**Kick-off: benchtop glue dispensing gantry with a rotary axis**

Small and mid-sized electronics and device assemblers still glue by hand, and their dots vary. They want a machine for an ordinary workbench that lays dots and beads on flat parts and around long or round ones. We plan 300 a year, at a middle price.

**Work**
- Travel 300 x 300 x 100 mm; 600 mm/s level, 300 mm/s upright.
- A level rotary axis: 180° either way, 360°/s.
- Payload: 3 kg on the head, 8 kg on the table, 0.5 kg on the rotary axis.
- Return to a point within 0.05 mm.
- Dots laid without touching the part, 50 a second, with glue held at 60 °C.

**Must fit**
- Bench space 750 wide, 900 deep and 900 mm high, counting everything that moves but not loose leads. Mass under 60 kg, for a two-person lift.
- 30 cc syringe barrels, 25.4 mm outside, with Luer lock.
- Customers' jigs: M4 threads on a 20 mm grid.
- 230 V through an IEC C14 inlet, 250 W at most; shop air by 8 mm tube.
- A BNC input for the customer's camera, with a screen to show it.

**Safety and service**
- EN 60204-1, and an emergency stop to EN ISO 13850. On a stop or a power cut the head must not drop, and glue pressure must go.
- Indoor use, two shifts.
- The glue valve comes off for cleaning and goes back in the same place. The electrics are reached with the machine standing on its feet. Buyers have hex keys and spanners, no service contract.

**Our means**
We have presses, lathes, mills, lasers, folding, welding and a paint line. Suppliers cast, mould, extrude, forge, grind, plate, wind springs and fill circuit boards.

## Design

## What the loads come to

The moving masses are rough estimates, good to about a fifth until parts are weighed.

- **Across (X):** carriage with upright axis 4 kg, slide with valve 1.5 kg, payload 3 kg: 8.5 kg.
- **Fore and aft (Y):** table with rotary fixture 4 kg, payload 8 kg: 12 kg.
- **Upright (Z):** 4.5 kg, or 44 N to hold against gravity.
- **Rotary (R):** 0.5 kg with its centre 50 mm off the axis asks 0.25 N·m.

## Who moves: the bridge or the table

| Choice | Taken | Rejected, and why |
|---|---|---|
| Layout | Fixed bridge, moving table: 12 kg on Y | Moving bridge: posts and beam (7 kg) plus the head make 15.5 kg, and both sides need guiding |
| Linear drive | Toothed belt, 72 mm a turn: 500 rpm at 600 mm/s | Screw of 10 mm lead: 3,600 rpm, too fast for a plain stepper |
| Glue | Air-driven jet valve | Syringe needle on timed air: the drop must touch the part |
| Controls | Console over the machine | Console beside it: 520 over the posts plus 556 exceeds 750 mm |
| Frame | Extruded profiles between end plates | Welded frame: its guide seats need machining after welding |

The moving table costs depth. At the rear end of its travel the rotary housing stands 180 mm behind the base.

## Width follows from the rails

The carriage's blocks span 94 mm, so 300 mm of travel sweeps 394 mm. A 420 mm rail holds that, and two end stops, each reaching 19.5 mm past the rail, bring it to 459. The base is therefore 460 wide. A buffer waits 3.5 mm beyond each end of travel. It must take 12 kg x 0.6² / 2 = 2.2 J, plus 0.7 J from a motor still pushing.

Each linear axis has two 15 mm profile rails, 48 mm apart, with four blocks. Take all 83 N at the nozzle, 170 mm before the X rails: 83 N x 170 / 48 = 294 N on a pair of blocks, or about 150 N each against a rating of 4.61 kN. Two shifts are no strain.

The X beam is 92 high and 70 deep. Its top and bottom walls alone give about 1.2 million mm⁴, so 83 N at mid-span bends it about 0.002 mm. The overhang also twists it, by about 0.02 mm at the nozzle before the window's share, which is still to be worked out. A closed chamber behind the guide stiffens it and holds the motor and cables. The motor's window opens that chamber over the right-hand 95 mm.

## Four axes, one motor size

All use a NEMA 23 stepper of 1.2 N·m; I count half as lasting.

| Axis | Needs | Has |
|---|---|---|
| X | 8.5 kg to 600 mm/s | 0.6 N·m / 11.46 mm = 52 N: 6 m/s², full speed in 29 mm |
| Y | 12 kg to 600 mm/s | 52 N: 4.3 m/s², full speed in 42 mm |
| Z | 44 N held | 0.6 / 8.59 mm = about 70 N; brake 1 N·m = 116 N |
| R | 0.25 N·m | 0.6 N·m; coupling rated at 2 N·m |

These figures ignore friction and the belts' lower limits, given below. Z has 18 teeth where X and Y have 24: the larger pulley would leave only 8 N for lifting. The console's floor lies about 25 mm above the Z body, so the Z motor sits behind the body and not on top.

Each idler slides under two shoulder screws, and one screw from outside sets the belt to 40 N a strand.

## Keeping the rotary axis in line

A 12 mm base carries three upright plates. The spindle runs in two 6001 bearings, the rear one located and the front one free to move 0.5 mm either way as the spindle warms. Six dowel holes reamed in one set-up place the plates. Over the 280 mm between bearings, 0.5 kg at mid-span bends the spindle less than 0.01 mm, even counting only an 11 x 12.5 mm core.

## A dot without contact

A 16 mm piston lifts a 3 mm carbide needle. At 5 bar, 194 mm² x 0.5 MPa = 97 N acts against a spring that closes with 43 N and reaches 48 N at full lift. The needle shuts right over a 0.3 mm orifice. A 15 W cartridge warms the steel fluid body; a bakelite shield keeps that heat from the air cylinder, and a 98 °C fuse guards it. The valve and its mount come off by three screws from the front and return to two pins.

## Materials and processes at 300 a year

| Pieces | Material | Process and what it asks |
|---|---|---|
| Side rails, deck planks, Y bed, Z body, X beam, posts, carriages, axis covers, front panel | Aluminium 6063-T6 | Extruded, with solid bosses where the ends are tapped; rail seats milled |
| Front and rear plates, Z caps, Y end plates | Aluminium 6061-T6 | Laser-cut, flat; all but the Y end plates then drilled |
| Table, head plates, rotary base and uprights, valve body and mount | Aluminium 6061-T6 | Milled; pin holes from few set-ups |
| Piston, valve cap, nozzle nut | Aluminium 6061-T6 | Turned |
| Console, cheeks, columns, pan, motor covers | Steel DC01 | Laser-cut and folded; cheeks welded, then coated |
| Nest, retainers, rotary covers | Stainless 304 | Laser-cut, flat or folded |
| Spindle, fluid body | Stainless 303 | Turned and milled |
| Needle bush; heat shield | PTFE; bakelite | Turned; milled |
| Fascia | Acrylic | Laser-cut |

The Y bed and Z body share one section: (492 + 261) mm x 300 = 226 m a year from one die.

Bought parts include rails, motors, belts, bearings, supplies, four-axis controller, screens, regulators, needle and nozzle. Two circuit boards are our own: one for the stop circuit, one for the valve and console.

## Leads, air and earth

X, Z and console cables climb inside the left post. One drag chain on the beam carries the Z axis' leads and the head's air tubes, another beside the table serves R. The valve's electric loom hangs free from the console. The front and rear plates stay bare, so the frame's screws bond the profiles. Only 24 V leaves the base. A stop cuts the drives, sets the Z brake and vents the syringe through a valve that opens to exhaust without current.

## Building it, and getting back in

1. Build the Y, X and Z modules on the bench.
2. Bolt the base together and fit the wired pan from below.
3. Slide posts and beam sideways onto their pins, then hang the Z body and fit its slide.
4. Add table, rotary fixture, head, cheeks and console.
5. Plug in the leads, then close the left deck plank and front panel.

Those last two come off again for service, with hex keys alone. The console's hood lifts off. Changing the X belt means taking the Z body off its pins.

## Check against the brief

| Target | Verdict |
|---|---|
| Travel 300 x 300 x 100 | Met on the rails. The full Z stroke is free beside the rotary fixture, not over it |
| Speeds 600 and 300 mm/s, 360°/s | Forces suffice on paper; motor torque at speed to be tested |
| R 180° either way | Met: the spindle has no stop, and the nest's corners swing at 34 mm, with 61 down to the base |
| Payloads 3, 8 and 0.5 kg | To be tested at speed; the force table allows them |
| Return within 0.05 mm | To be tested; at 10,000 steps a turn, one step is 0.0072 mm, 0.0054 on Z |
| No contact, 50 dots/s, 60 °C | All three to be tested |
| 750 x 900 x 900 mm | Open until the guard is drawn; without it 639 wide over the air gauge, 767 deep over full travel and the pendant's plug, 792 high |
| Under 60 kg | To be weighed with guard, slide clamp and R brake; 48 kg by estimate without them |
| Syringe, M4 grid, C14, air tube, BNC and screen | Met; seven threads between the two pin holes close what would be a 40 mm gap in the middle of the M4 grid |
| 250 W | To be tested: (6.3 + 2 A) x 24 V = 199 W leaves 51 W for losses |
| Head holds, glue vents | Met by design while the Z belt is whole: 116 N against 44 N |
| EN 60204-1, EN ISO 13850 | To be tested; the stop button stands on blue and must get a yellow plate behind it |
| Valve off and back in place | Off: met, with its plate: one plug, two air tubes and four screws free it. Back: to be tested; the play of its two pins, 61 mm apart, grows to about 0.05 mm either way at the nozzle. If dots shift, the pins must stand further apart. Its electric leads stay wired to the junction box, which comes along |
| Electrics reached standing | Partly missed: the stop board and the controller's plugs are reached; the supplies and the mains filter lie under the Y bed and the right plank. The Y chain's end unscrews from that plank, but its two leads must part at plugs above it, the logic supply must move out from under the bed, and both supplies, held by screws from under the pan, need a fixing that opens from above; the room has to be worked out |
| Two shifts | Guides: met, as above. Valve: 50 dots/s over 16 hours make 2.9 million strokes a day; the life of needle, seat and O-rings is to be tested |
| Middle price | Not costed |

Weak spots; all stay open, and those without a remedy must be put to those who set the brief:

- The motors have no encoders, so a lost step shows only at the next homing. Each program must start with one.
- The Z brake holds through the belt; a broken belt drops the head. A spring-applied clamp on the Z slide itself, holding 116 N like the brake, must set whenever the drives are cut; it may need a longer Z body. R has no brake, and unbalanced work can swing: it needs a brake motor like Z's, in a longer housing.
- A belt with equal strands would stay taut up to 80 N of drive force, but when X or Y pulls away from its motor's end, the short strand goes loose at about 42 N; the motors' peak is over 100 N. The controller must therefore limit acceleration to 4.5 m/s² on X, 3.2 on Y and 5.5 on Z, which ask 38, 38 and 69 N; Z pulls toward its motor.
- The nozzle stops 56 mm above the bare table. Flat work needs a raised jig. The rotary fixture covers the table's middle 64 mm, and comes off for wider work; the drag chain's bracket keeps the right rear corner.
- The heated block reaches 11.5 mm behind the nozzle, but the nest ends 10 mm before the housing. The nest's last 2 mm are out of reach.
- There is no guard round the work space. Fixed guards and a front door that cuts the drives must close it off, behind the base too; 133 mm of depth, less about 29 for R's brake, and 12 kg are left for them. Loading can push motors without current out of place, so whenever the drives have been off, the controller must take no program until the axes have homed, Z first.
- Only wipers, bearing seals and covers keep glue off the guides.

Not yet in the model that follows:

- Holding up release: guards and door, slide clamp, R brake, yellow plate, the way to the supplies and filter.

design.py (build123d, millimetres) builds the pieces and their assembly, and ends with product, the parts list, where each made piece names the folder of its shop programs. Its other words: bodies: what moves as one, the first standing still; joins: how the copies of a body hold; joints: a tree, each at 0 in the pose drawn; stops: copies that meet at the end of a range; loops: pins that close a linkage; couples: gears, screws, belts and cables; springs: their two ends; cables: drawn only; order: each copy with the way it comes from, and how far; show: about six seconds of the product at work; yearly: how many are made in a year; spec: the ratings, loads, sizes and flows of such a product; drives: what moves each axis; tools: tool points with their payload; tolerances: datums, sizes and fits that matter, by piece. Part 1 of 6:

FILE: design.py
"""Benchtop glue dispensing gantry: X and Z on a fixed bridge, Y and R under it, a console above."""
import math
from collections import defaultdict
from functools import cache

from build123d import *


# ---------------------------------------------------------------- threads and stock
PITCH = {3: 0.5, 4: 0.7, 5: 0.8, 6: 1.0}
CLEAR = {3: 3.4, 4: 4.5, 5: 5.5, 6: 6.6}
SINK = {3: (6.5, 3.5), 4: (8, 4.4)}  # counterbore: diameter, depth
CLINCH_HOLE = {3: 4.2, 4: 5.4}
LEAD_IN, SEAT_STOCK = 0.4, 0.3  # the chamfer at a seat's mouth; what an extrusion die leaves on faces that are milled
THIN, SHEET, STOUT, HEAVY = 1.21, 1.52, 1.9, 3.04  # sheet gauges
FOLD_GAP = 2 * THIN + 0.6  # a flange ends so far from the corner of a thin cover
# Locating pins, ISO 2338 m6: each is pressed half in. Of each pair one enters a hole and one a slot
PIN, PIN_PRESS, PIN_SLIP, PIN_SLOT, PIN_ROOM = (4, 10), 3.98, 4.02, (5.5, 4.03), 5.5

# ---------------------------------------------------------------- base
BASE_W, BASE_L, DECK = 460, 492, 122
FOOT_H = 20
BASE_LOW = FOOT_H + SHEET
END_T = 7.94  # front and rear plates
SIDE_W, SIDE_WALL = 27, 7
SIDE_SLOT = 15.5  # the T-slot's middle, from the outer face
SIDE_PORT_X, SIDE_PORT_Z = BASE_W / 2 - 11, (32, 105)
FOOT_X, FOOT_Y = 211, (45, BASE_L - 45)
PAN_SCREW_Y = (110, BASE_L / 2, BASE_L - 110)
PLANK_IN, PLANK_OUT, PLANK_SKIN, PLANK_RIB = 49.2, BASE_W / 2 - SIDE_W - 0.5, 3, 12
PLANK_GROOVES = (78, 87, 129, 153, 170, 196)
PLANK_PORT_X, PLANK_PORT_Z = (PLANK_IN + 4.5, PLANK_OUT - 4.5), DECK - 8
PLANK_SWING, PLANK_WAY = 7, (22, 13)  # a plank comes out for service: its outer edge is lifted, then it goes outward, up and forward
FRONT_WINDOWS = ((-125, 66, 120, 72), (0, 60, 90, 40), (125, 76, 130, 40))  # x, z, width, height
ROCKER_WAY = ((112, 144), 44)  # the front plate's notch for the mains switch's receptacles: its sides and its top
FAN_AT, FAN_PITCH = (-135, 68), 50
INLET_AT, INLET_CUT, INLET_PITCH = (150, 70), (27.5, 32), 40  # IEC 60320 C14
EARTH_X, EARTH_Z = {"inlet": 105, "drive supply": 91, "pan": 77, "logic supply": 63, "panel": 49}, 45  # a thread in the rear plate for each earth lead
PAN_EARTH_AT, PANEL_EARTH_AT = (EARTH_X["pan"], 430), (90, -20)

# Electrics on the pan: middle (x, y)
DRIVE_SUPPLY_AT, DRIVE_SUPPLY, DRIVE_SUPPLY_HOLES = (130, 215), (115, 215, 30), (50, 150)
LOGIC_SUPPLY_AT, LOGIC_SUPPLY, LOGIC_SUPPLY_HOLES = (10, 265), (97, 129, 30), (77, 105)
CONTROLLER_AT, CONTROLLER, CONTROLLER_HOLES = (-128, 250), (110, 200, 46), (90, 214)
FILTER_AT, FILTER, FILTER_HOLES, FILTER_TABS = (165, 400), (44, 50, 28), 58, 8
STOP_BOARD_AT, STOP_BOARD = (-125, 72), (120, 80)  # behind the front plate's left window
STOP_HEADERS = {"supply": (42, 32), "drives": (-40, 32), "button": (6, -33), "reset": (8, -9), "brake": (-30, -33), "status": (-14, -33)}
BOARD_T, BOARD_EDGE, STANDOFF_L = 1.6, 5, 10

# Front panel: its outer line (y, z) from the deck down
PANEL_W, PANEL_WALL = BASE_W - 2 * STOUT, 2.5
PANEL_FLAT, PANEL_NOSE, PANEL_FACE = -21, -52, -43
PANEL_KNEE, PANEL_STEP, PANEL_LOW = 81, 46, 16
PANEL_PORTS = ((-18.5, 116), (-46, 78.5), (-46, 52), (-37, 22))
PANEL_CAP_Z = (50, 90)  # the end caps' screws into the front plate
BUTTON_X, BUTTON_PITCH, RESET_PLACE, STOP_PLACE = -11, 45, 2, 3
BUTTON_HOLE, STOP_HOLE = 19.2, 22.3
KEYPAD_X, KEYPAD, KEYPAD_CUT = -119, (118, 40), (110, 31)
KEYPAD_R, ROCKER_R, SOCKET_R = 2.5, 1.7, 2  # the cut-outs' corners
ROCKER_AT, ROCKER_CUT = (124, 31), (28.5, 22)
SOCKET_AT, SOCKET_CUT, SOCKET_SHELL, SOCKET_PITCH = (-148, 32), (20.5, 11.4), (19.3, 10.7), 25  # D-sub 9, IEC 60807 shell size E

# ---------------------------------------------------------------- what the three linear axes share
# Module coordinates: x along the travel, from its middle; z up from the rail seats.
RAIL_Y, RAIL_W, RAIL_H, RAIL_PITCH = 24, 15, 10, 40  # miniature 15 profile rail
BLOCK_X, BLOCK_TOP, BLOCK_HOLES = 26, 16, (20, 25)
LAND_TOP, LAND_LOW, CHANNEL, CHANNEL_WALL = 1.5, -6, 16, 2.5
SEAT_EDGE = (-RAIL_Y - RAIL_W / 2 - 0.2, RAIL_Y + RAIL_W / 2)  # the second edge is the master rail's shoulder
FLOOR, BACK, LIP = -22, -28, 15
BED_W, BED_PORT_Y, BED_PORT_Z = 98, 45, (-24, 11)
MOTOR_S, MOTOR_L, MOTOR_PITCH, MOTOR_PILOT, MOTOR_FLANGE = 56.4, 56, 47.14, 38.1, 5  # NEMA 23
MOTOR_SEAT, MOTOR_WAY, BRAKE_L = (MOTOR_PILOT + 0.1, 2), 28, 29
BELT_PITCH, BELT_W, BELT_Z = 3, 15, -12.5  # HTD 3M, set to 40 N a strand: 80 N on the motor's shaft, 15.5 from its face
PULLEY_TEETH, Z_PULLEY_TEETH = 24, 18  # Z lifts its load, and runs at half the speed
BELT_BACK, BELT_LAND = 0.8, 0.38
PULLEY_FACE, PULLEY_RIM, IDLER_WASHER = 16.3, 1.2, 0.6
IDLER_W, IDLER_ROOF, IDLER_NOSE = 31, 3, 8
IDLER_LUG_X, IDLER_SLOT_X, IDLER_SLOT_Y, IDLER_TAKE_UP = (-35, -15), -25, 9, 6
SHOULDER_D, SHOULDER_L, SHOULDER_THREAD, SHOULDER_HEAD = 5, 10, 8, (9, 4)  # shoulder screw 5 x 10, M4
CLAMP_L, CLAMP_STEM, CLAMP_TEETH, CLAMP_SCREW_X, CLAMP_Z, CLAMP_SCREW_Z = 28, 10, 9, 8, (-20.5, 3), -1
CLAMP_GROOVE, CLAMP_SQUEEZE = (2, 1.25), 0.1  # width and depth for a tooth; how far the plate presses the belt's back
CARRIAGE_L, CARRIAGE_TOP = 96, 24
CARRIAGE_EAR, CARRIAGE_EAR_TOP, CARRIAGE_EAR_X, CARRIAGE_PIN_X = (41, 51), 35, (-36, -4, 4, 36), 28
SADDLE_EAR, SADDLE_EAR_X, SADDLE_PIN_X = (61.5, 70.5), (-24, 24), 10
END_PIN_Y, END_PIN_Z = 38, -2.3  # the pins in the ends of the Y bed and the X beam
FLAG_W, FLAG_TAB, FLAG_BLADE, FLAG_HOLES = 7.5, 21, 18, (10.5, 17)
SWITCH_GAP, SWITCH_TAIL, SWITCH_PITCH, SWITCH_H, SWITCH_WAY, SWITCH_FORK, SWITCH_LEAD = 2, 11, 7.2, 22, 6.5, 7, 10
END_STOP_X, END_STOP_H, END_STOP_T, END_STOP_SCREW = (0.5, 19.5), 24.5, 8, 6  # x is counted from the rail's end
BUFFER_D, BUFFER_L, BUFFER_Z = 15, 20, 19.5
COVER_W, COVER_BACK, COVER_TOP, COVER_CROWN, COVER_SCREW_Y = 76, 25, 32, 57, 14
COVER_GROOVES, COVER_GROOVE_PITCH = 5, 4.6

# Each axis: rail length, idler, motor, the end of the profile at each of them, and the end that it homes to.
# The home switch trips 0.5 before the end of the travel. 3.5 beyond either end the carriage meets a buffer, which stops the loaded table
# from full speed, with the motor still pushing (3 J), in 7 mm: the blocks are then 2.4 short of the rail's end, and the flag 2.3 short of the switch.
LONG_RAIL, SHORT_RAIL, LONG_IDLER, LONG_MOTOR = 420, 220, -190.5, 199.5
Y_SEAT, Y_MID, Y_POSE = 117, 256, -150
X_SEAT, BEAM_Z = 425, 404
Z_SEAT, Z_MID = X_SEAT - CARRIAGE_EAR_TOP + BACK, 446
AXES = {"x": dict(rail=LONG_RAIL, idler=LONG_IDLER, motor=LONG_MOTOR, ends=(-BASE_W / 2, BASE_W / 2), home=-1, pose=0, travel=300, teeth=PULLEY_TEETH),
        "y": dict(rail=LONG_RAIL, idler=LONG_IDLER, motor=LONG_MOTOR, ends=(-Y_MID, BASE_L - Y_MID), home=-1, pose=Y_POSE, travel=300, teeth=PULLEY_TEETH),
        "z": dict(rail=SHORT_RAIL, idler=-88.5, motor=100.5, ends=(-130, 131), home=1, pose=0, travel=100, teeth=Z_PULLEY_TEETH)}

# ---------------------------------------------------------------- Y cover and table
Y_COVER_W, Y_COVER_TOP, Y_COVER_PORT = 120, 33, (56, 29.3)
Y_END_T, Y_END_TOP, Y_END_HOLES = HEAVY, 152, ((33, 5), (-56, 3.4))
TABLE_W, TABLE_L, TABLE_T, TABLE_TOP, TABLE_GRID = 150, 190, 10, 163, 20
TABLE_Y, TABLE_PIN_Y = Y_MID + Y_POSE, 80
TABLE_EDGE_X, TABLE_EDGE_Y = 70, (-89, -71, 71, 89)  # threads for a nozzle wiper or a purge cup on the left edge

# ---------------------------------------------------------------- bridge
POST_W, POST_D, POST_FRONT, POST_TOP, POST_WALL = 30, 80, X_SEAT - COVER_BACK, 450, (6, 5)
POST_BOLT_Y, POST_BOLT_Z = (420, 460), (47, 93)
POST_PIN_Y = sum(POST_BOLT_Y) / 2  # level with the side rail's two bosses
POST_PORT_X, POST_PORT_Y = BASE_W / 2 + 10, (POST_FRONT + 7, POST_FRONT + POST_D - 7)
POST_WAYS = ((440, 70, 26, 34), (460.5, BEAM_Z, 15, 60))  # cable ways: y, z, width, height
WAY_R = 6
BEAM_H, BEAM_WALL, BEAM_BACK_WALL, BEAM_REAR = 92, 4.5, 4, X_SEAT - POST_FRONT - POST_D
BEAM_PORT_Y, BEAM_PORT_Z = 37, (-14, -38)
BEAM_WINDOW_X, BEAM_WINDOW = 187, (104, 60, 7)  # the motor goes in here: length, width, corners
BEAM_OUTLET = (-203, -39.5, 20)  # for the cables: x, z, diameter
X_COVER_L, X_COVER_SCREW = 510, 249.5
X_HOOD_X, X_HOOD_Z, X_HOOD_D, X_HOOD_TAB = (125, 241), (368, 451), 36, 16
X_HOOD_SCREW_X, X_HOOD_SCREW_Z = (X_HOOD_X[0] - 9, X_HOOD_X[1] + 9), (BEAM_Z - 20, BEAM_Z + 20)

# ---------------------------------------------------------------- Z body and head
Z_CAP_T = 6.35
Z_HOOD_W, Z_HOOD_D, Z_HOOD_Z, Z_HOOD_TAB = 62, 94, (515, 580), 15
Z_HOOD_SCREWS = ((-38.5, 524), (-38.5, 567), (38.5, 567))  # x, z
CLIP_AT, CLIP_D, CLIP_T, CLIP_ARM = (374.5, 540), 12, 1.2, 14  # the P-clip on the Z body's left side: y and z of its screw
TOOL_W, TOOL_H, TOOL_T, TOOL_LOW, TOOL_PIN_Z = 118, 115, 10, 376, (384, 445)
TOOL_ROWS, TOOL_PITCH, TOOL_USED = 7, 16, (0, 2)
TOOL_BACK = Z_SEAT - CARRIAGE_EAR_TOP
VALVE_PLATE_W, VALVE_PLATE_T, VALVE_PLATE_Z = 70, 8, (308, 468)  # its lower edge passes over the rotary cover when the nozzle is on the nest
VALVE_PLATE_X, VALVE_PLATE_ROWS = 29, (396, 420, 444)
VALVE_PLATE_FRONT = TOOL_BACK - TOOL_T - VALVE_PLATE_T
MOUNT_W, MOUNT_Z, MOUNT_SCREW_X, MOUNT_SCREW_Z, MOUNT_PIN_Z = 52, (VALVE_PLATE_Z[0], 372), 19, (326, 366), 314
JUNCTION, JUNCTION_LOW, JUNCTION_SCREW_Z = (37, 34, 46), 422, (432, 458)

# Jet valve: its axis is x = 0, y = VALVE_Y
VALVE_Y, NOZZLE_TIP, SEAT_TOP, SEAT_D, SEAT_T = 255, 269, 279.5, 8, 2.5
VALVE_W, VALVE_FRONT, VALVE_REAR, VALVE_Z = 26, -14, 26, (306, 353)
VALVE_SCREW_Z, VALVE_PIN_X, VALVE_PIN_Z = (324, 342), -7, (313, 349)
NUT_D, NUT_LOW, NUT_FLATS, SPIGOT_D, SPIGOT_PITCH = 15, 271, (13, 8), 10, 1
NOZZLE_STEM, NOZZLE_WAY, ORIFICE, NEEDLE_POINT = 3.6, 2.2, (0.3, 1), 1.5  # the needle's point shuts right over the orifice
FLUID_S, FLUID_LOW, FLUID_TOP, FLUID_BORE, FLUID_PORT_Z, FLUID_SCREWS = 23, 290, 303, 4.2, 294.5, ((8, -8), (-8, 8))
HEATER_Y, HEATER_Z, HEATER_D, HEATER_L, HEATER_SCREW = 6.5, 296.5, 3.02, 13, (5, 4)  # its set screw: x, depth of thread
SENSOR_Y, SENSOR_THREAD, SENSOR_HEAD = -1.5, 4, (5.5, 6)  # the thermocouple on the right, the thermal fuse on the left
FACE_SEAL = (6.6, 0.8)  # the recess for a 4.5 x 1 O-ring
NEEDLE_D, NEEDLE_L, NEEDLE_LIFT = 3, 73, 1
GLAND_D, GLAND_L, BUSH_D, BUSH_L = 5.5, 2, 8, 8
VENT_D, VENT_Z, VENT_ROOT = 2, 308.5, 6.4  # what passes either seal leaves through the bush and the body's left side
CYLINDER_D, CYLINDER_LOW, AIR_PORT_Z = 16, 325, 327
PISTON_Z, PISTON_HUB, PISTON_GROOVE = (329, 337), (7, 8), (13.5, 2)
CAP_THREAD, CAP_PITCH, CAP_D, CAP_Z, CAP_POCKET, CAP_FLATS = 18, 1, 22, (343, 369), (12.5, 361), (19, 6)
SPRING_D, SPRING_WIRE, SPRING_COILS, SPRING_FREE = 12, 1.4, 6, 32
KNOB_L = 30
SOLENOID, SOLENOID_AT, SOLENOID_SCREWS = (15, 30, 48), (8, 314), ((18, 316.5), (18, 348))  # middle y, foot z; y, z
SYRINGE_Y, SYRINGE_D, SYRINGE_Z = -42, 25.4, (335, 455)  # 30 cc barrel with a Luer lock
HOLDER_D, HOLDER_Z, HOLDER_ARM, HOLDER_SCREW_X = 31, (390, 398), 28, 8
HOLDER_BORE, HOLDER_WINDOW_Y, HOLDER_WINDOW = SYRINGE_D + 0.1, 8, (60, 20)
SYRINGE_NECK, SYRINGE_CONE = 10, 9
REST_ANGLE, REST_HOLE, REST_SCREW_X, REST_SCREW_DROP = (38, 20, 5), 13, 9, 14  # the barrel's cone stands in the hole: arm, leg and wall

# ---------------------------------------------------------------- rotary fixture: its axis is x = 0, z = R_Z
R_Z, R_BASE_W, R_BASE_T, R_BASE_Y = 236, 64, 12, (-54, 380)
R_FLOOR = TABLE_TOP + R_BASE_T
R_BASE_SCREW_Y = [TABLE_Y + k * TABLE_GRID for k in (-4, 0, 4)]
R_BASE_SPARE_Y = [TABLE_Y + k * TABLE_GRID for k in (-2, 2)]  # open holes, on the table's grid too
R_PLATE_T, R_SCREW_X, R_DOWEL_X, R_DOWEL = 12, 25, 11, (5, 12)
R_DOWEL_DEPTH, R_DOWEL_SLOT = 7.5, (6.5, R_DOWEL[0] + 0.05)
UPRIGHT_W, UPRIGHT_TOP, UPRIGHT_FOOT = 34, 253, 14
HEAD_Y, HEAD_W, HEAD_TOP = 222, 62, 265
MOTOR_PLATE_Y = 300
BEARING_BORE, BEARING_D, BEARING_W, BEARING_CLEAR = 12, 28, 8, 24  # 6001
BEARING_FLOAT = 0.5  # the front bearing's outer ring may move so far either way
RETAINER_S, RETAINER_PITCH = 33, 24.5
SPINDLE_D, SPINDLE_FLATS, SPINDLE_NECK, SPINDLE_END = 18, 14, 16, 286
COUPLING_D, COUPLING_Y, COUPLING_SCREW_Y = 25, (272, 304), (279, 295)
R_FLAG_Y, R_FLAG_FLAT = 262, 5
NEST_W, NEST_Y, NEST_SCREW_Y = 66, (160, 212), (172, 200)
NEST_JIG, NEST_PIN_D = (52, 36), 3.02  # four M3 threads and two holes for 3 mm pins take a jig or clamps
MAGNET_W, MAGNET_T, MAGNET_Y = 10, 1.5, (-36, 218)
R_COVER_SCREW_Z, R_COVER_OUTLET = (195, 247), (275, 192, 14)

# ---------------------------------------------------------------- drag chains, 17 x 22 inside
LINK_PITCH, LINK_W, LINK_H, LINK_WALL, LINK_BAR, LINK_BEND = 32, 30, 20, 4, 1.5, 62
LINK_HOLES, LINK_PAD, LINK_PLAY = (11, 21), 2, 2
CHAIN_BRACKET_X = (45, 96, 139)  # foot, riser, end
# start: the fixed end's first pin; rise and reach: where the moving end's last pin lies from it; fixed: links that never lift; loop: the pin where the two halves meet
CHAINS = {"x": dict(start=(-164, 462, POST_TOP + LINK_H / 2), way=(1, 0, 0), links=16, reach=199, rise=80, fixed=6, loop=11),
          "y": dict(start=(123, 340, DECK + LINK_H / 2), way=(0, -1, 0), links=12, reach=140, rise=64, fixed=2, loop=9)}

# ---------------------------------------------------------------- cheeks and console
CHEEK_X, CHEEK_LOW, CHEEK_REAR, CHEEK_FLANGE = 276, 20, 490, 40
CHEEK_CURVE = ((256, DECK), (364, 366), (264, 602))
COLUMN_FRONT, COLUMN_SCREW_Y, COLUMN_SCREW_Z = 372, (415, 447), (200, 330)
SPACER_D, SPACER_WALL, CHEEK_SPACER_AT = 12, 2.5, (BASE_L - POST_BOLT_Y[1], POST_BOLT_Z[1])
AIR_UNIT_AT, AIR_UNIT_SCREWS = (-308, 440, 100), ((423, 150), (457, 150))
CONSOLE_W, CONSOLE_Z, CONSOLE_FRONT, CONSOLE_HEM = 556, (608, 790), 145, 9
CONSOLE_SCREW_X, CONSOLE_SCREW_Y = 248, (285, 365, 470)
FACE_Y, FACE_LEAN, FACE_KNEE = 147, 6, 773
REAR_FLANGE, REAR_SCREW_X, REAR_SCREW_Z = 20, 266, (640, 755)
HOOD_FLANGE, HOOD_SCREW_X, HOOD_SCREW_Y, HOOD_SCREW_IN = 22, (-180, 0, 180), (200, 330, 460), 13
LOOM_OUT, OUTLET_D, HEAD_OUT, GLAND_HOLE = (-212, 440), 25, (-215, 370), 16.2  # in the floor: a grommet, and an M16 cable gland
AIR_INLET_AT, CAMERA_SOCKET_AT, CAMERA_SOCKET_HOLE = (-235, 650), (200, 650), 9.7  # in the rear cover
DUMP_VALVE_AT, DUMP_VALVE, DUMP_VALVE_HOLES = (-30, 400), (18, 56, 26), 30
VALVE_BOARD_AT, VALVE_BOARD = (-110, 340), (100, 64)
VALVE_HEADERS = {"base": (-25.75, 24), "open": (-7, 24), "dump": (3, 24), "head": (20, 24), "power": (-36.75, -16),
                 "monitor": (-32, -25), "touch": (-16, -25), "displays": (0, -25), "buttons": (16, -25), "heat": (32, -25)}

# On the console's face: x, and the height along it
FASCIA_AT, FASCIA, FASCIA_T = (-102, 58.5), (305, 103), 1.5
TOUCH_AT, TOUCH, TOUCH_HOLES = (-137.5, 59), (108, 62), (118, 76)
THERMOSTAT_AT, BLANK_AT, THERMOSTAT_CUT = (-229, 43), (-229, 92), (45, 22.2)  # 1/32 DIN
BLANK_PLUG_AT = (-229, 68)
AIR_X, DISPLAY_Y, DISPLAY_CUT, REGULATOR_Y, REGULATOR_NECK = (-51, -5.5), 78, 31, 42, 22
SMALL_BUTTONS, POWER_BUTTON = {"heating": (-229, 19.5), "open": (33, 94), "manual": (33, 60.5)}, (33, 27)
MONITOR_AT, MONITOR, MONITOR_VESA, SCREEN, SCREEN_RISE = (157, 86.5), (195, 129, 14), 75, (174, 102), 6  # VESA 75

# Pendant: the middle of its near end, on the deck
PENDANT_AT, PENDANT_L, PENDANT_W, PENDANT_GRIP, PENDANT_T = (-167, -14), 216, 132, 96, 27

UP, DOWN, LEFT, RIGHT, FRONT, REAR = (0, 0, 1), (0, 0, -1), (-1, 0, 0), (1, 0, 0), (0, -1, 0), (0, 1, 0)
LOW = (Align.CENTER, Align.CENTER, Align.MIN)
HIGH = (Align.CENTER, Align.CENTER, Align.MAX)
SLOPE = Plane((0, (PANEL_FLAT + PANEL_NOSE) / 2, (DECK + PANEL_KNEE) / 2), RIGHT, (0, PANEL_KNEE - DECK, PANEL_FLAT - PANEL_NOSE))
LOWER_FACE = Plane((0, PANEL_FACE, 0), RIGHT, FRONT)
FACE = Plane((0, FACE_Y, CONSOLE_Z[0]), RIGHT, (0, -math.cos(math.radians(FACE_LEAN)), math.sin(math.radians(FACE_LEAN))))
MODULE = {"x": Location(Plane((0, X_SEAT, BEAM_Z), RIGHT, FRONT)),
          "y": Location(Plane((0, Y_MID, Y_SEAT), REAR, UP)),
          "z": Location(Plane((0, Z_SEAT, Z_MID), UP, FRONT))}


# ================================================================ features
def pair(v, middle=0):
    return (middle - v, middle + v)


def grid(xs, ys, zs=0):
    """Every point that the given values make."""
    xs, ys, zs = (v if isinstance(v, (tuple, list)) else (v,) for v in (xs, ys, zs))
    return [(x, y, z) for x in xs for y in ys for z in zs]


def facing(way, points):
    """Places on a face whose outside looks that way."""
    return [Location(Plane(p, z_dir=way)) for p in points]


def mirrored(half):
    """A whole outline from the half that has x >= 0."""
    return half + [(-p[0], *p[1:]) for p in half[::-1]]


def flipped(points):
    return [(-p[0], *p[1:]) for p in points[::-1]]


def rounded_face(points):
    """A face through corners (x, y) or (x, y, radius)."""
    corners = []
    for k, p in enumerate(points):
        here, radius = Vector(p[0], p[1]), p[2] if len(p) > 2 else 0
        a, b = ((Vector(q[0], q[1]) - here).normalized() for q in (points[k - 1], points[(k + 1) % len(points)]))
        half = math.radians(a.get_angle(b)) / 2
        corners.append((here + a * (radius / math.tan(half)), radius and here + (a + b).normalized() * (radius / math.sin(half) - radius), here + b * (radius / math.tan(half))))
    edges = []
    for (start, middle, end), (following, _, _) in zip(corners, corners[1:] + corners[:1]):
        if isinstance(middle, Vector):
            edges.append(Edge.make_three_point_arc(start, middle, end))
        if (following - end).length > 1e-6:
            edges.append(Edge.make_line(end, following))
    face = Face(Wire(edges))
    return face if face.normal_at().Z > 0 else -face


def rounded_slot(length, width):
    return rounded_face(mirrored([(length / 2, -width / 2, width / 2), (length / 2, width / 2, width / 2)]))


class Outline(BaseSketchObject):
    """A polygon whose corners may carry a radius."""

    def __init__(self, points, mode=Mode.ADD):
        super().__init__(rounded_face(points), mode=mode)


class Folded(BaseSketchObject):
    """The section of a bent sheet: one face follows the points, and the metal lies on their left."""

    def __init__(self, points, t, radius=None, mode=Mode.ADD):
        radius, line = radius or t, [Vector(p) for p in points]
        ways = [(b - a).normalized() for a, b in zip(line, line[1:])]
        near, far = [], []
        for p, a, b in zip(line, ways[:1] + ways, ways + ways[-1:]):
            turn, q = a.cross(b).Z, p + Vector(-a.Y - b.Y, a.X + b.X) * (t / (1 + a.dot(b)))
            near.append((p.X, p.Y, (abs(turn) > 1e-6) * (radius + t * (turn > 0))))
            far.append((q.X, q.Y, (abs(turn) > 1e-6) * (radius + t * (turn < 0))))
        super().__init__(rounded_face(near + far[::-1]), mode=mode)


class Block(BasePartObject):
    """A box between two values on each axis."""

    def __init__(self, xs, ys, zs, mode=Mode.ADD):
        super().__init__(Solid.make_box(*(abs(v[1] - v[0]) for v in (xs, ys, zs)), Plane((min(xs), min(ys), min(zs)))), mode=mode)


class Turned(BasePartObject):
    """A body of revolution about z through (diameter, z) points."""

    def __init__(self, points, mode=Mode.ADD):
        super().__init__(Solid.revolve(Plane.XZ * rounded_face([(p[0] / 2, *p[1:]) for p in points]), 360, Axis.Z), mode=mode)


class Drilled(Turned):
    """A hole down from the face, in steps of (diameter, depth); a blind one ends in the drill's point."""

    def __init__(self, *steps, point=False):
        line, top = [(0, 0)], 0
        for d, depth in steps:
            line += [(d, -top), (d, -depth)]
            top = depth
        super().__init__(line + [(0, -top - point * steps[-1][0] / 2 * math.tan(math.radians(20)))], mode=Mode.SUBTRACT)


class Tapped(Drilled):
    """A metric thread; a blind one is drilled three pitches deeper."""

    def __init__(self, m, depth, blind=False):
        super().__init__((m, depth), *[(m - PITCH[m], depth + 3 * PITCH[m])] * blind, point=blind)


class Clearance(Drilled):
    """A screw's clearance hole, with or without a counterbore."""

    def __init__(self, m, depth, sunk=False):
        super().__init__(*([SINK[m]] if sunk else []), (CLEAR[m], depth))


class Seat(Turned):
    """A flat-bottomed seat with a lead-in, over a hole that goes through."""

    def __init__(self, d, depth, hole, through):
        super().__init__([(0, 0), (d + 2 * LEAD_IN, 0), (d, -LEAD_IN), (d, -depth), (hole, -depth), (hole, -through), (0, -through)], mode=Mode.SUBTRACT)


class Reamed(Drilled):
    """A close hole; a blind one is drilled a little deeper than it is reamed."""

    def __init__(self, d, depth, blind=True):
        super().__init__((d, depth), *[(round(d - 0.2, 1), depth + 0.5)] * blind, point=blind)


def pin_holes(way, points):
    """The holes that pins are pressed into."""
    with Locations(*facing(way, points)):
        Reamed(PIN_PRESS, PIN[1] / 2)


def pin_seats(way, points, wall=0):
    """The first pin places the piece in a hole, and the second clocks it in a slot. They go through a wall, or are blind."""
    hole, slot = points
    with Locations(*facing(way, [hole])):
        Reamed(PIN_SLIP, wall or PIN_ROOM, not wall)
    extrude(Plane(slot, Vector(slot) - Vector(hole), way) * rounded_slot(*PIN_SLOT), amount=wall or PIN_ROOM, dir=-Vector(way), mode=Mode.SUBTRACT)


class Section(BaseSketchObject):
    """An extruded profile's section: its outline and its hollows."""

    def __init__(self, outline, hollows=()):
        super().__init__(Face(rounded_face(outline).outer_wire(), [rounded_face(h).outer_wire() for h in hollows]))


PORT_DEPTH = {3: 9, 4: 12, 5: 14}


def tap_ends(plane, length, m, bosses):
    """Drills and taps the solid bosses at both ends of a profile that runs from the plane along its normal."""
    for x, y, *_ in bosses:
        with Locations(*facing(-plane.z_dir, [plane.from_local_coords((x, y, 0))]), *facing(plane.z_dir, [plane.from_local_coords((x, y, length))])):
            Tapped(m, PORT_DEPTH[m], blind=True)


def across(y):
    """The plane at y that has x to the right and z up; its normal points to the front."""
    return Plane((0, y, 0), RIGHT, FRONT)


def pitch_radius(teeth):
    return teeth * BELT_PITCH / (2 * math.pi)


def board_holes(size, at=(0, 0), z=0):
    return grid(pair(size[0] / 2 - BOARD_EDGE, at[0]), pair(size[1] / 2 - BOARD_EDGE, at[1]), z)


def spread(at, pitch, z=0):
    """The corners of a hole pattern about a point."""
    return grid(pair(pitch[0] / 2, at[0]), pair(pitch[1] / 2, at[1]), z)


def chain_headings(axis, moved=0):
    """Each link's direction in degrees, when the moving end has gone so far toward the bend."""
    chain = CHAINS[axis]
    start, bend = chain["links"] / 2, 45
    for _ in range(400):
        headings = [min(max((k - start) * bend, 0), 180) for k in range(chain["links"])]
        start += (chain["reach"] + moved - sum(LINK_PITCH * math.cos(math.radians(h)) for h in headings)) / LINK_PITCH / 3
        bend += (sum(LINK_PITCH * math.sin(math.radians(h)) for h in headings) - chain["rise"]) * 0.3
    return headings


@cache
def chain_places(axis):
    place = Location(Plane(CHAINS[axis]["start"], CHAINS[axis]["way"], UP))
    places, x, z = [], 0, 0
    for h in chain_headings(axis):
        places.append(place * Pos(x, 0, z) * Rot(0, -h, 0))
        x, z = x + LINK_PITCH * math.cos(math.radians(h)), z + LINK_PITCH * math.sin(math.radians(h))
    return places


def chain_holes(axis, end, lift=0):
    """The screw holes of a chain's first (0) or last (-1) link, on the outside of its floor."""
    return [tuple((chain_places(axis)[end] * Pos(x, 0, lift - LINK_H / 2 - LINK_PAD * (end != 0))).position) for x in LINK_HOLES]


# ================================================================ base
def side_rail_section():
    """The right rail, as seen from the front."""
    out, inner, slot = BASE_W / 2, BASE_W / 2 - SIDE_W, BASE_W / 2 - SIDE_SLOT
    wall, (low, high) = out - SIDE_WALL, SIDE_PORT_Z
    outline = [(inner, BASE_LOW, 0.5), (out, BASE_LOW, 0.5), (out, DECK, 1), (slot + 3.4, DECK, 0.5), (slot + 3.4, DECK - 2.5, 0.5), (slot + 6, DECK - 2.5, 0.5), (slot + 6, DECK - 7, 0.5),
               (slot - 6, DECK - 7, 0.5), (slot - 6, DECK - 2.5, 0.5), (slot - 3.4, DECK - 2.5, 0.5), (slot - 3.4, DECK, 0.5), (inner, DECK, 0.5), (inner, DECK - 11, 1), (SIDE_PORT_X - 4.5, DECK - 11, 1),
               (SIDE_PORT_X - 4.5, high - 4.5, 3), (wall, high - 4.5, 1), (wall, low + 4.5, 1), (SIDE_PORT_X - 4.5, low + 4.5, 3), (SIDE_PORT_X - 4.5, BASE_LOW + SIDE_WALL, 0.4), (inner, BASE_LOW + SIDE_WALL, 1)]
    return outline, []


def make_side_rail():
    """Drilled alike at both ends, so that one piece serves both sides."""
    with BuildPart() as rail:
        with BuildSketch(across(BASE_L)):
            Section(*side_rail_section())
        extrude(amount=BASE_L)
        tap_ends(across(BASE_L), BASE_L, 5, grid(SIDE_PORT_X, SIDE_PORT_Z))
        pin_holes(RIGHT, grid(BASE_W / 2, (POST_PIN_Y, BASE_L - POST_PIN_Y), SIDE_PORT_Z))
        with Locations(*facing(RIGHT, grid(BASE_W / 2, [*POST_BOLT_Y, *(BASE_L - y for y in POST_BOLT_Y)], POST_BOLT_Z))):
            Tapped(6, SIDE_WALL)
        y, z, w, h = POST_WAYS[0]
        with BuildSketch(Plane.YZ.offset(BASE_W / 2)):  # cable way into the post
            with Locations((y, z), (BASE_L - y, z)):
                RectangleRounded(w, h, WAY_R)
        extrude(amount=-SIDE_WALL, mode=Mode.SUBTRACT)
        with Locations(*facing(DOWN, grid(FOOT_X, FOOT_Y, BASE_LOW))):
            Tapped(6, SIDE_WALL)
        with Locations(*facing(DOWN, grid(FOOT_X, PAN_SCREW_Y, BASE_LOW))):
            Tapped(4, SIDE_WALL)
    return rail.part


def plank_section():
    """The right plank, as seen from the front: a grooved skin on two ribs."""
    under, low = DECK - PLANK_SKIN, DECK - PLANK_RIB
    grooves = [p for x in PLANK_GROOVES[::-1] for p in ((x + 1.5, DECK), (x + 1, DECK - 0.5), (x - 1, DECK - 0.5), (x - 1.5, DECK))]
    outline = [(PLANK_IN, DECK, 0.5), (PLANK_IN, low, 1), (PLANK_IN + 8.5, low, 2), (PLANK_IN + 8.5, under, 2), (PLANK_OUT - 8.5, under, 2), (PLANK_OUT - 8.5, low, 2), (PLANK_OUT, low, 1), (PLANK_OUT, DECK, 0.5), *grooves]
    return outline, []


def make_left_plank():
    with BuildPart() as plank:
        with BuildSketch(across(BASE_L)):
            Section(*plank_section())
        extrude(amount=BASE_L)
        tap_ends(across(BASE_L), BASE_L, 4, grid(PLANK_PORT_X, PLANK_PORT_Z))
    return plank.part


DECK_OUTLET = (CHAINS["y"]["start"][0], CHAINS["y"]["start"][1] + 38, 16)  # x, y, diameter
DECK_CABLES = ((5, -2), (2.5, 3))  # the R motor's and its switch's: diameter, and place beside the chain's middle


def make_right_plank():
    with BuildPart() as plank:
        add(make_left_plank())
        with Locations(*chain_holes("y", 0)):
            Tapped(3, PLANK_SKIN)
        with Locations((*DECK_OUTLET[:2], DECK)):
            Drilled((DECK_OUTLET[2], PLANK_SKIN))
    return plank.part


# Screws through the front and rear plates into the profiles' bosses: (x, z)
FRAME_SCREWS = {5: [(x, z) for x in pair(SIDE_PORT_X) for z in SIDE_PORT_Z], 4: [(x, Y_SEAT + BED_PORT_Z[0]) for x in pair(BED_PORT_Y)]}
PLANK_SCREWS = {side: [(side * x, PLANK_PORT_Z) for x in PLANK_PORT_X] for side in (-1, 1)}
END_PLATE_HOLES = {5: FRAME_SCREWS[5], 4: FRAME_SCREWS[4] + PLANK_SCREWS[-1] + PLANK_SCREWS[1]}
TENSION_Z = BELT_Z  # a tension screw pulls in line with its belt


def bed_pins(y):
    return grid(pair(END_PIN_Y), y, Y_SEAT + END_PIN_Z)


def make_front_plate():
    (left, right), roof = ROCKER_WAY
    side, top = PANEL_W / 2, DECK - PANEL_WALL - 0.3
    with BuildPart() as plate:
        with BuildSketch(across(0)):
            Outline([(-side, BASE_LOW, 1), (left, BASE_LOW, 1), (left, roof, 4), (right, roof, 4), (right, BASE_LOW, 1), (side, BASE_LOW, 1), (side, top, 1), (-side, top, 1)])
            for x, z, w, h in FRONT_WINDOWS:
                with Locations((x, z)):
                    RectangleRounded(w, h, 8, mode=Mode.SUBTRACT)
        extrude(amount=END_T)
        pin_seats(REAR, bed_pins(0))
        for m, holes in (*END_PLATE_HOLES.items(), (4, [(0, Y_SEAT + TENSION_Z)])):
            with Locations(*facing(FRONT, [(x, -END_T, z) for x, z in holes])):
                Clearance(m, END_T)
        for way in (LEFT, RIGHT):
            with Locations(*facing(way, grid(way[0] * side, -END_T / 2, PANEL_CAP_Z))):
                Tapped(3, 8, blind=True)
    return plate.part


def make_rear_plate():
    with BuildPart() as plate:
        with BuildSketch(across(BASE_L + END_T)):
            Outline([(x, z, 1) for x, z in ((-BASE_W / 2, BASE_LOW), (BASE_W / 2, BASE_LOW), (BASE_W / 2, DECK), (-BASE_W / 2, DECK))])
            with Locations(INLET_AT):
                RectangleRounded(*INLET_CUT, 2, mode=Mode.SUBTRACT)
            with Locations(FAN_AT):  # the fan's grille
                for x, h in ((-22.5, 34), (-7.5, 56), (7.5, 56), (22.5, 34)):
                    with Locations((x, 0)):
                        SlotOverall(h, 8, rotation=90, mode=Mode.SUBTRACT)
        extrude(amount=END_T)
        pin_seats(FRONT, bed_pins(BASE_L))
        for m, holes in END_PLATE_HOLES.items():
            with Locations(*facing(REAR, [(x, BASE_L + END_T, z) for x, z in holes])):
                Clearance(m, END_T)
        with Locations(*facing(REAR, [(x, BASE_L + END_T, z) for x, z, _ in (*spread(FAN_AT, (FAN_PITCH, FAN_PITCH)), *grid(list(EARTH_X.values()), EARTH_Z))])):
            Tapped(4, END_T)
        with Locations(*facing(REAR, grid(pair(INLET_PITCH / 2, INLET_AT[0]), BASE_L + END_T, INLET_AT[1]))):
            Tapped(3, END_T)
    return plate.part


PAN_NUTS = spread(CONTROLLER_AT, CONTROLLER_HOLES) + grid(pair(FILTER_HOLES / 2, FILTER_AT[0]), FILTER_AT[1])


def make_pan():
    """The tray for the electrics; two flanges stiffen it, and the cooling air comes in at its front. The front flange ends beside the mains switch's leads."""
    reach, short, lip = PLANK_OUT - 8, ROCKER_WAY[0][0] - 8, FOOT_H + 11
    with BuildPart() as pan:
        with BuildSketch(Plane.XY.offset(FOOT_H)):
            with Locations((0, BASE_L / 2)):
                RectangleRounded(BASE_W, BASE_L - 2, 3)
            for y, end in ((0, short), (BASE_L, reach)):
                with Locations(((end - reach) / 2, y)):
                    RectangleRounded(end + reach + 6, 26, 1, mode=Mode.SUBTRACT)
        extrude(amount=SHEET)
        for line, end in (([(3, lip), (3, FOOT_H), (20, FOOT_H)], short), ([(BASE_L - 20, FOOT_H), (BASE_L - 3, FOOT_H), (BASE_L - 3, lip)], reach)):
            with BuildSketch(Plane.YZ.offset(-reach)):
                Folded(line, SHEET)
            extrude(amount=end + reach)
        with BuildSketch(Plane.XY.offset(FOOT_H)):
            for d, holes in ((CLEAR[6], grid(pair(FOOT_X), FOOT_Y)), (CLEAR[4], grid(pair(FOOT_X), PAN_SCREW_Y) + spread(DRIVE_SUPPLY_AT, DRIVE_SUPPLY_HOLES) + grid(*PAN_EARTH_AT)), (CLEAR[3], spread(LOGIC_SUPPLY_AT, LOGIC_SUPPLY_HOLES)),
                             (CLINCH_HOLE[4], PAN_NUTS), (CLINCH_HOLE[3], board_holes(STOP_BOARD, STOP_BOARD_AT))):
                with Locations(*holes):
                    Circle(d / 2)
            with Locations((0, 60)):
                with GridLocations(16, 1, 17, 1):
                    SlotOverall(40, 5, rotation=90)
        extrude(amount=SHEET, mode=Mode.SUBTRACT)
    return pan.part


PANEL_LINE = [(0, DECK), (PANEL_FLAT, DECK, 2), (PANEL_NOSE, PANEL_KNEE, 2), (PANEL_NOSE, PANEL_STEP, 1), (PANEL_FACE, PANEL_STEP, 0.5), (PANEL_FACE, PANEL_LOW, 1), (0, PANEL_LOW)]


def front_panel_section():
    """Flat, slope, nose and set-back face, with a screw boss behind each corner."""
    w, (top, knee, step, low) = PANEL_WALL, PANEL_PORTS
    behind = lambda up: tuple(SLOPE.from_local_coords((0, up, -w)))[1:]
    inside = [(0, PANEL_LOW + w), (low[0] + 3.5, PANEL_LOW + w, 0.5), (low[0] + 3.5, low[1] + 3.5, 3), (PANEL_FACE + w, low[1] + 3.5, 0.5), (PANEL_FACE + w, step[1] + 3.5, 3), (PANEL_NOSE + w, step[1] + 3.5, 1),
              (PANEL_NOSE + w, knee[1] - 3.5, 1), (knee[0] + 3.5, knee[1] - 3.5, 3), (knee[0] + 3.5, knee[1] + 2.5, 2), (*behind(-18.5), 0.5), (*behind(17.5), 0.5), (top[0] - 1, top[1] - 3.5, 2), (top[0] + 3.5, top[1] - 3.5, 2), (top[0] + 3.5, DECK - w, 0.5), (0, DECK - w)]
    return PANEL_LINE + inside, []


BUTTONS = [(BUTTON_X + k * BUTTON_PITCH, 0) for k in range(5) if k != STOP_PLACE]
STOP_AT = (BUTTON_X + STOP_PLACE * BUTTON_PITCH, 0)
PANEL_CUT_DEPTH = PANEL_PORTS[3][0] + 3.5 - PANEL_FACE  # the rocker's cut-out grazes a screw boss


def make_front_panel():
    with BuildPart() as panel:
        with BuildSketch(Plane.YZ.offset(-PANEL_W / 2)):
            Section(*front_panel_section())
        extrude(amount=PANEL_W)
        tap_ends(Plane.YZ.offset(-PANEL_W / 2), PANEL_W, 3, PANEL_PORTS)
        with BuildSketch(SLOPE):
            with Locations(*BUTTONS):
                Circle(BUTTON_HOLE / 2)
            with Locations(STOP_AT):
                Circle(STOP_HOLE / 2)
            with Locations((KEYPAD_X, 0)):
                RectangleRounded(*KEYPAD_CUT, KEYPAD_R)
        extrude(amount=-PANEL_WALL, mode=Mode.SUBTRACT)
        with BuildSketch(LOWER_FACE):
            with Locations(ROCKER_AT):
                RectangleRounded(*ROCKER_CUT, ROCKER_R)
            with Locations(SOCKET_AT):
                RectangleRounded(*SOCKET_CUT, SOCKET_R)
        extrude(amount=-PANEL_CUT_DEPTH, mode=Mode.SUBTRACT)
        with Locations(*facing(FRONT, grid(pair(SOCKET_PITCH / 2, SOCKET_AT[0]), PANEL_FACE, SOCKET_AT[1]))):
            Tapped(3, PANEL_WALL)
        with Locations(*facing(DOWN, [(*PANEL_EARTH_AT, PANEL_LOW)])):  # the earth stud's thread
            Tapped(4, PANEL_WALL)
    return panel.part


PANEL_CAP_SCREWS = [*PANEL_PORTS, *((-END_T / 2, z) for z in PANEL_CAP_Z)]


def make_panel_cap():
    with BuildPart() as cap:
        with BuildSketch(Plane.YZ):
            Outline(PANEL_LINE)
            with Locations(*PANEL_CAP_SCREWS):
                Circle(CLEAR[3] / 2, mode=Mode.SUBTRACT)
        extrude(amount=STOUT)
    return cap.part


# ================================================================ linear axes
def lands(inner, seat):
    """The inside of an axis profile from wall to wall: two lands with their rail seats, and the belt channel between."""
    half = lambda edge: [(inner, LAND_TOP, 1), (edge, LAND_TOP), (edge, seat), (CHANNEL, seat), (CHANNEL, FLOOR, 0.5)]
    return half(SEAT_EDGE[1] - seat) + flipped(half(-SEAT_EDGE[0] - seat))


def bed_section(seat=0):
    """The profile of the Y bed and the Z body; the die leaves stock on the rail seats."""
    out, (low, high) = BED_W / 2, BED_PORT_Z
    wall = [(out, BACK, 1), (out, LIP, 1), (BED_PORT_Y - 4, LIP, 1), (BED_PORT_Y - 4, high - 4, 2), (BED_PORT_Y, high - 5, 1)]
    cell = [(CHANNEL + CHANNEL_WALL, FLOOR, 1), (BED_PORT_Y - 4, FLOOR, 0.5), (BED_PORT_Y - 4, low + 4, 1), (BED_PORT_Y, low + 5, 1), (BED_PORT_Y, LAND_LOW, 1), (CHANNEL + CHANNEL_WALL, LAND_LOW, 0.5)]
    return wall + lands(BED_PORT_Y, seat) + flipped(wall), [cell, flipped(cell)]


def beam_section(seat=0):
    """The same guide, with a closed chamber behind it for stiffness, the motor and the cables."""
    out, inner, boss = BEAM_H / 2, BEAM_H / 2 - BEAM_WALL, BEAM_PORT_Y - 4.5
    wall = [(out, BEAM_REAR, 1.5), (out, LIP, 1.5), (inner, LIP, 1)]
    port = lambda z: [(inner, z - 4.5, 1), (boss, z - 4.5, 3), (boss, z + 4.5, 3), (inner, z + 4.5, 1)]
    cell = [(CHANNEL + CHANNEL_WALL, FLOOR, 1), (inner, FLOOR, 1), *port(BEAM_PORT_Z[0]), (inner, LAND_LOW, 1), (CHANNEL + CHANNEL_WALL, LAND_LOW, 0.5)]
    chamber = mirrored([(inner, BEAM_REAR + BEAM_BACK_WALL, 1), *port(BEAM_PORT_Z[1]), (inner, BACK, 1)])
    return wall + lands(inner, seat) + flipped(wall), [cell, flipped(cell), chamber]


def rail_holes(length):
    return [RAIL_PITCH * k + (length % RAIL_PITCH - length) / 2 for k in range(length // RAIL_PITCH + 1)]


def end_stop_screws(a, z=0):
    return grid(pair(a["rail"] / 2 + END_STOP_SCREW), -a["home"] * RAIL_Y, z)


def switch_holes(a, z=0):
    return grid(a["home"] * (a["rail"] / 2 + SWITCH_GAP + SWITCH_TAIL), pair(SWITCH_PITCH / 2, a["home"] * RAIL_Y), z)


def switch_way(a):
    return (a["home"] * (a["rail"] / 2 + 22), a["home"] * RAIL_Y, 0)


def end_pins(x):
    return grid(x, pair(END_PIN_Y), END_PIN_Z)


def motor_holes(x, z):
    return spread((x, 0), (MOTOR_PITCH, MOTOR_PITCH), z)


def guide(a, section, m, bosses):
    """An axis profile with the holes that every axis has."""
    start, length = Plane.YZ.offset(a["ends"][0]), a["ends"][1] - a["ends"][0]
    with BuildPart() as profile:
        with BuildSketch(start):
            Section(*section)
        extrude(amount=length)
        tap_ends(start, length, m, bosses)
        with Locations(*grid(rail_holes(a["rail"]), pair(RAIL_Y)), *switch_holes(a)):
            Tapped(3, -LAND_LOW)
        with Locations(*end_stop_screws(a)):
            Tapped(4, -LAND_LOW)
        with Locations(*facing(DOWN, motor_holes(a["motor"], BACK) + grid(a["idler"] + IDLER_SLOT_X, pair(IDLER_SLOT_Y), BACK))):
            Tapped(4, FLOOR - BACK)
        with Locations(*facing(DOWN, [(a["motor"], 0, BACK)])):
            Seat(*MOTOR_SEAT, MOTOR_WAY, FLOOR - BACK)
    return profile.part


def make_y_bed():
    with BuildPart() as bed:
        add(guide(AXES["y"], bed_section(), 4, grid(pair(BED_PORT_Y), BED_PORT_Z)))
        for way, x in zip((LEFT, RIGHT), AXES["y"]["ends"]):
            pin_holes(way, end_pins(x))
        with Locations(switch_way(AXES["y"])):
            Drilled((SWITCH_WAY, -BACK))
    return bed.part


def in_module(axis, points):
    return [tuple((MODULE[axis].inverse() * Pos(p)).position) for p in points]


def make_x_beam():
    with BuildPart() as beam:
        add(guide(AXES["x"], beam_section(), 5, grid(pair(BEAM_PORT_Y), BEAM_PORT_Z)))
        for way, x in zip((LEFT, RIGHT), AXES["x"]["ends"]):
            pin_holes(way, end_pins(x))
        with BuildSketch(Plane.XY.offset(BEAM_REAR)):
            with Locations((BEAM_WINDOW_X, 0)):
                RectangleRounded(*BEAM_WINDOW)
        extrude(amount=BEAM_BACK_WALL, mode=Mode.SUBTRACT)
        with Locations(*facing(DOWN, in_module("x", grid(X_HOOD_SCREW_X[0], POST_FRONT + POST_D, X_HOOD_SCREW_Z)))):
            Tapped(3, BEAM_BACK_WALL)
        with Locations(*facing(REAR, [(BEAM_OUTLET[0], BEAM_H / 2, BEAM_OUTLET[1])])):
            Drilled((BEAM_OUTLET[2], BEAM_H / 2 - BEAM_PORT_Y + 4.5))
        with Locations(*facing(REAR, in_module("x", chain_holes("x", 0)))):
            Drilled((3, 5.5), (3 - PITCH[3], BEAM_H / 2 - BEAM_PORT_Y + 4.5))
    return beam.part


EAR_Y = sum(CARRIAGE_EAR) / 2
Z_BODY_SCREWS = grid(pair(EAR_Y, BEAM_Z - Z_MID), pair(CARRIAGE_EAR_X[-1]), FLOOR)
Z_BODY_PINS = grid(pair(EAR_Y, BEAM_Z - Z_MID), -CARRIAGE_PIN_X, BACK)

def make_z_body():
    with BuildPart() as body:
        add(guide(AXES["z"], bed_section(), 4, grid(pair(BED_PORT_Y), BED_PORT_Z)))
        pin_seats(DOWN, Z_BODY_PINS, FLOOR - BACK)
        with Locations(*[(x, y, LAND_TOP) for x, y, _ in Z_BODY_SCREWS]):  # the heads pass the land and bear on the floor
            Drilled((7.6, LAND_TOP - FLOOR), (CLEAR[4], LAND_TOP - BACK))
        with Locations(*facing(DOWN, in_module("z", [(x, Z_SEAT - BACK, z) for x, z in Z_HOOD_SCREWS]))):
            Tapped(3, FLOOR - BACK)
        with Locations(*facing(REAR, in_module("z", [(-BED_W / 2, *CLIP_AT)]))):
            Tapped(4, BED_W / 2 - BED_PORT_Y)
    return body.part


def carriage_section(ear, top, stock=0):
    """A web on the blocks, and two ears that reach round the cover."""
    return mirrored([(ear[1], BLOCK_TOP - stock), (ear[1], top + stock), (ear[0], top + stock), (ear[0], CARRIAGE_TOP, 0.8)]), []


BLOCK_SCREWS = [p for x, y, _ in grid(pair(BLOCK_X), pair(RAIL_Y)) for p in spread((x, y), BLOCK_HOLES, CARRIAGE_TOP)]
FLAG_Z = (BLOCK_TOP + CARRIAGE_TOP) / 2


def flag_holes(home, beyond=0):
    return grid(home * (CARRIAGE_L / 2 + beyond), [home * (RAIL_Y + THIN / 2 - y) for y in FLAG_HOLES], FLAG_Z)


def ear_pins(ear, top, x):
    return grid(x, pair(sum(ear) / 2), top)


def slider(ear, top, holes, pin, homes):
    with BuildPart() as slide:
        with BuildSketch(Plane.YZ):
            Section(*carriage_section(ear, top))
        extrude(amount=CARRIAGE_L / 2, both=True)
        with Locations(*BLOCK_SCREWS):
            Clearance(3, CARRIAGE_TOP - BLOCK_TOP, sunk=True)
        with Locations(*grid(pair(CLAMP_SCREW_X), 0, CARRIAGE_TOP)):
            Clearance(4, CARRIAGE_TOP - BLOCK_TOP, sunk=True)
        with Locations(*grid(holes, pair(sum(ear) / 2), top)):
            Tapped(4, 9, blind=True)
        pin_holes(UP, ear_pins(ear, top, pin))
        for home in homes:
            with Locations(*facing((home, 0, 0), flag_holes(home))):
                Tapped(3, 6, blind=True)
    return slide.part


def make_carriage():
    return slider(CARRIAGE_EAR, CARRIAGE_EAR_TOP, CARRIAGE_EAR_X, CARRIAGE_PIN_X, (-1, 1))


SADDLE_TOP = TABLE_TOP - TABLE_T - Y_SEAT


def make_saddle():
    return slider(SADDLE_EAR, SADDLE_TOP, SADDLE_EAR_X, SADDLE_PIN_X, (-1, 1))


PULLEY_Z = pair(PULLEY_FACE / 2, BELT_Z)
IDLER_TOP = PULLEY_Z[1] + PULLEY_RIM + IDLER_WASHER
IDLER_SLOT_W, IDLER_SINK_W, IDLER_FOOT = SHOULDER_D + 0.2, SHOULDER_HEAD[0] + 0.5, FLOOR + SHOULDER_L - 0.1


def make_idler_block():
    """The idler hangs under its roof. It slides under two shoulder screws, so that the tension screw alone sets the belt, from outside."""
    with BuildPart() as block:
        with BuildSketch(Plane.XY.offset(FLOOR)):
            Outline([(IDLER_LUG_X[0], -IDLER_W / 2, 2), (IDLER_NOSE, -IDLER_W / 2, 6), (IDLER_NOSE, IDLER_W / 2, 6), (IDLER_LUG_X[0], IDLER_W / 2, 2)])
        extrude(amount=IDLER_ROOF - FLOOR)
        Block((IDLER_LUG_X[1], IDLER_W), pair(IDLER_W), (FLOOR, IDLER_TOP), mode=Mode.SUBTRACT)
        for width, low in ((IDLER_SLOT_W, FLOOR), (IDLER_SINK_W, IDLER_FOOT)):
            with BuildSketch(Plane.XY.offset(low)):
                with Locations(*grid(IDLER_SLOT_X, pair(IDLER_SLOT_Y))):
                    SlotCenterToCenter(IDLER_TAKE_UP, width)
            extrude(amount=IDLER_ROOF - low, mode=Mode.SUBTRACT)
        with Locations((0, 0, IDLER_ROOF)):
            Clearance(5, IDLER_ROOF - IDLER_TOP)
        with Locations(*facing(LEFT, [(IDLER_LUG_X[0], 0, TENSION_Z)])):
            Tapped(4, IDLER_LUG_X[1] - IDLER_LUG_X[0])
    return block.part


def make_end_stop():
    """An angle behind a rail's end, which is x = 0; it holds a buffer level with the carriage's web."""
    with BuildPart() as stop:
        with BuildSketch(across(RAIL_W / 2)):
            Section(*end_stop_section())
        extrude(amount=RAIL_W)
        with Locations((END_STOP_SCREW, 0, END_STOP_T)):
            Clearance(4, END_STOP_T)
        with Locations(*facing(LEFT, [(BUFFER_SEAT, 0, BUFFER_Z)])):
            Tapped(4, END_STOP_T)
    return stop.part


BUFFER_SEAT = END_STOP_X[1] - END_STOP_T


def end_stop_section():
    near, far = END_STOP_X
    return [(near, 0, 0.5), (far, 0, 0.5), (far, END_STOP_H, 0.5), (BUFFER_SEAT, END_STOP_H, 0.5), (BUFFER_SEAT, END_STOP_T, 1), (near, END_STOP_T, 0.5)], []


CLAMP_GROOVE_X = [BELT_PITCH * (k - CLAMP_TEETH // 2) for k in range(CLAMP_TEETH)]
CLAMP_ROOF = BELT_Z + BELT_W / 2 + CLAMP_GROOVE[0] / 2 + 0.2


def clamp_faces(teeth):
    """Where the belt's lands lie, and where the plate is seated."""
    return round(pitch_radius(teeth) - BELT_LAND, 2), round(pitch_radius(teeth) + BELT_BACK - CLAMP_SQUEEZE, 2)


def belt_clamp(teeth):
    """The belt's teeth lie in nine open grooves, and a screwed plate presses them in: it has no play."""
    (land, seat), (low, shoulder), (width, depth) = clamp_faces(teeth), CLAMP_Z, CLAMP_GROOVE
    with BuildPart() as clamp:
        with BuildSketch(Plane.YZ):
            Outline([(-CLAMP_STEM / 2, low), (land, low), (land, CLAMP_ROOF), (seat, CLAMP_ROOF), (seat, shoulder), (CLAMP_STEM / 2, shoulder), (CLAMP_STEM / 2, BLOCK_TOP), (-CLAMP_STEM / 2, BLOCK_TOP)])
        extrude(amount=CLAMP_L / 2, both=True)
        with BuildSketch(across(land)):
            with Locations(*grid(CLAMP_GROOVE_X, BELT_Z - BELT_W / 2)):
                SlotCenterToCenter(2 * BELT_W, width, rotation=90)
        extrude(amount=depth, mode=Mode.SUBTRACT)
        with Locations(*facing(REAR, grid(pair(CLAMP_SCREW_X), seat, CLAMP_SCREW_Z))):
            Tapped(3, 7.5, blind=True)
        with Locations(*grid(pair(CLAMP_SCREW_X), 0, BLOCK_TOP)):
            Tapped(4, 10, blind=True)
    return clamp.part


def make_clamp_plate():
    """Its face toward the belt is y = 0."""
    with BuildPart() as plate:
        with BuildSketch(across(SHEET)):
            with Locations((0, sum(CLAMP_Z) / 2)):
                RectangleRounded(CLAMP_L, CLAMP_Z[1] - CLAMP_Z[0], 1)
            with Locations(*grid(pair(CLAMP_SCREW_X), CLAMP_SCREW_Z)):
                Circle(CLEAR[3] / 2, mode=Mode.SUBTRACT)
        extrude(amount=SHEET)
    return plate.part


def make_belt_clamp():
    return belt_clamp(PULLEY_TEETH)


def make_z_belt_clamp():
    return belt_clamp(Z_PULLEY_TEETH)
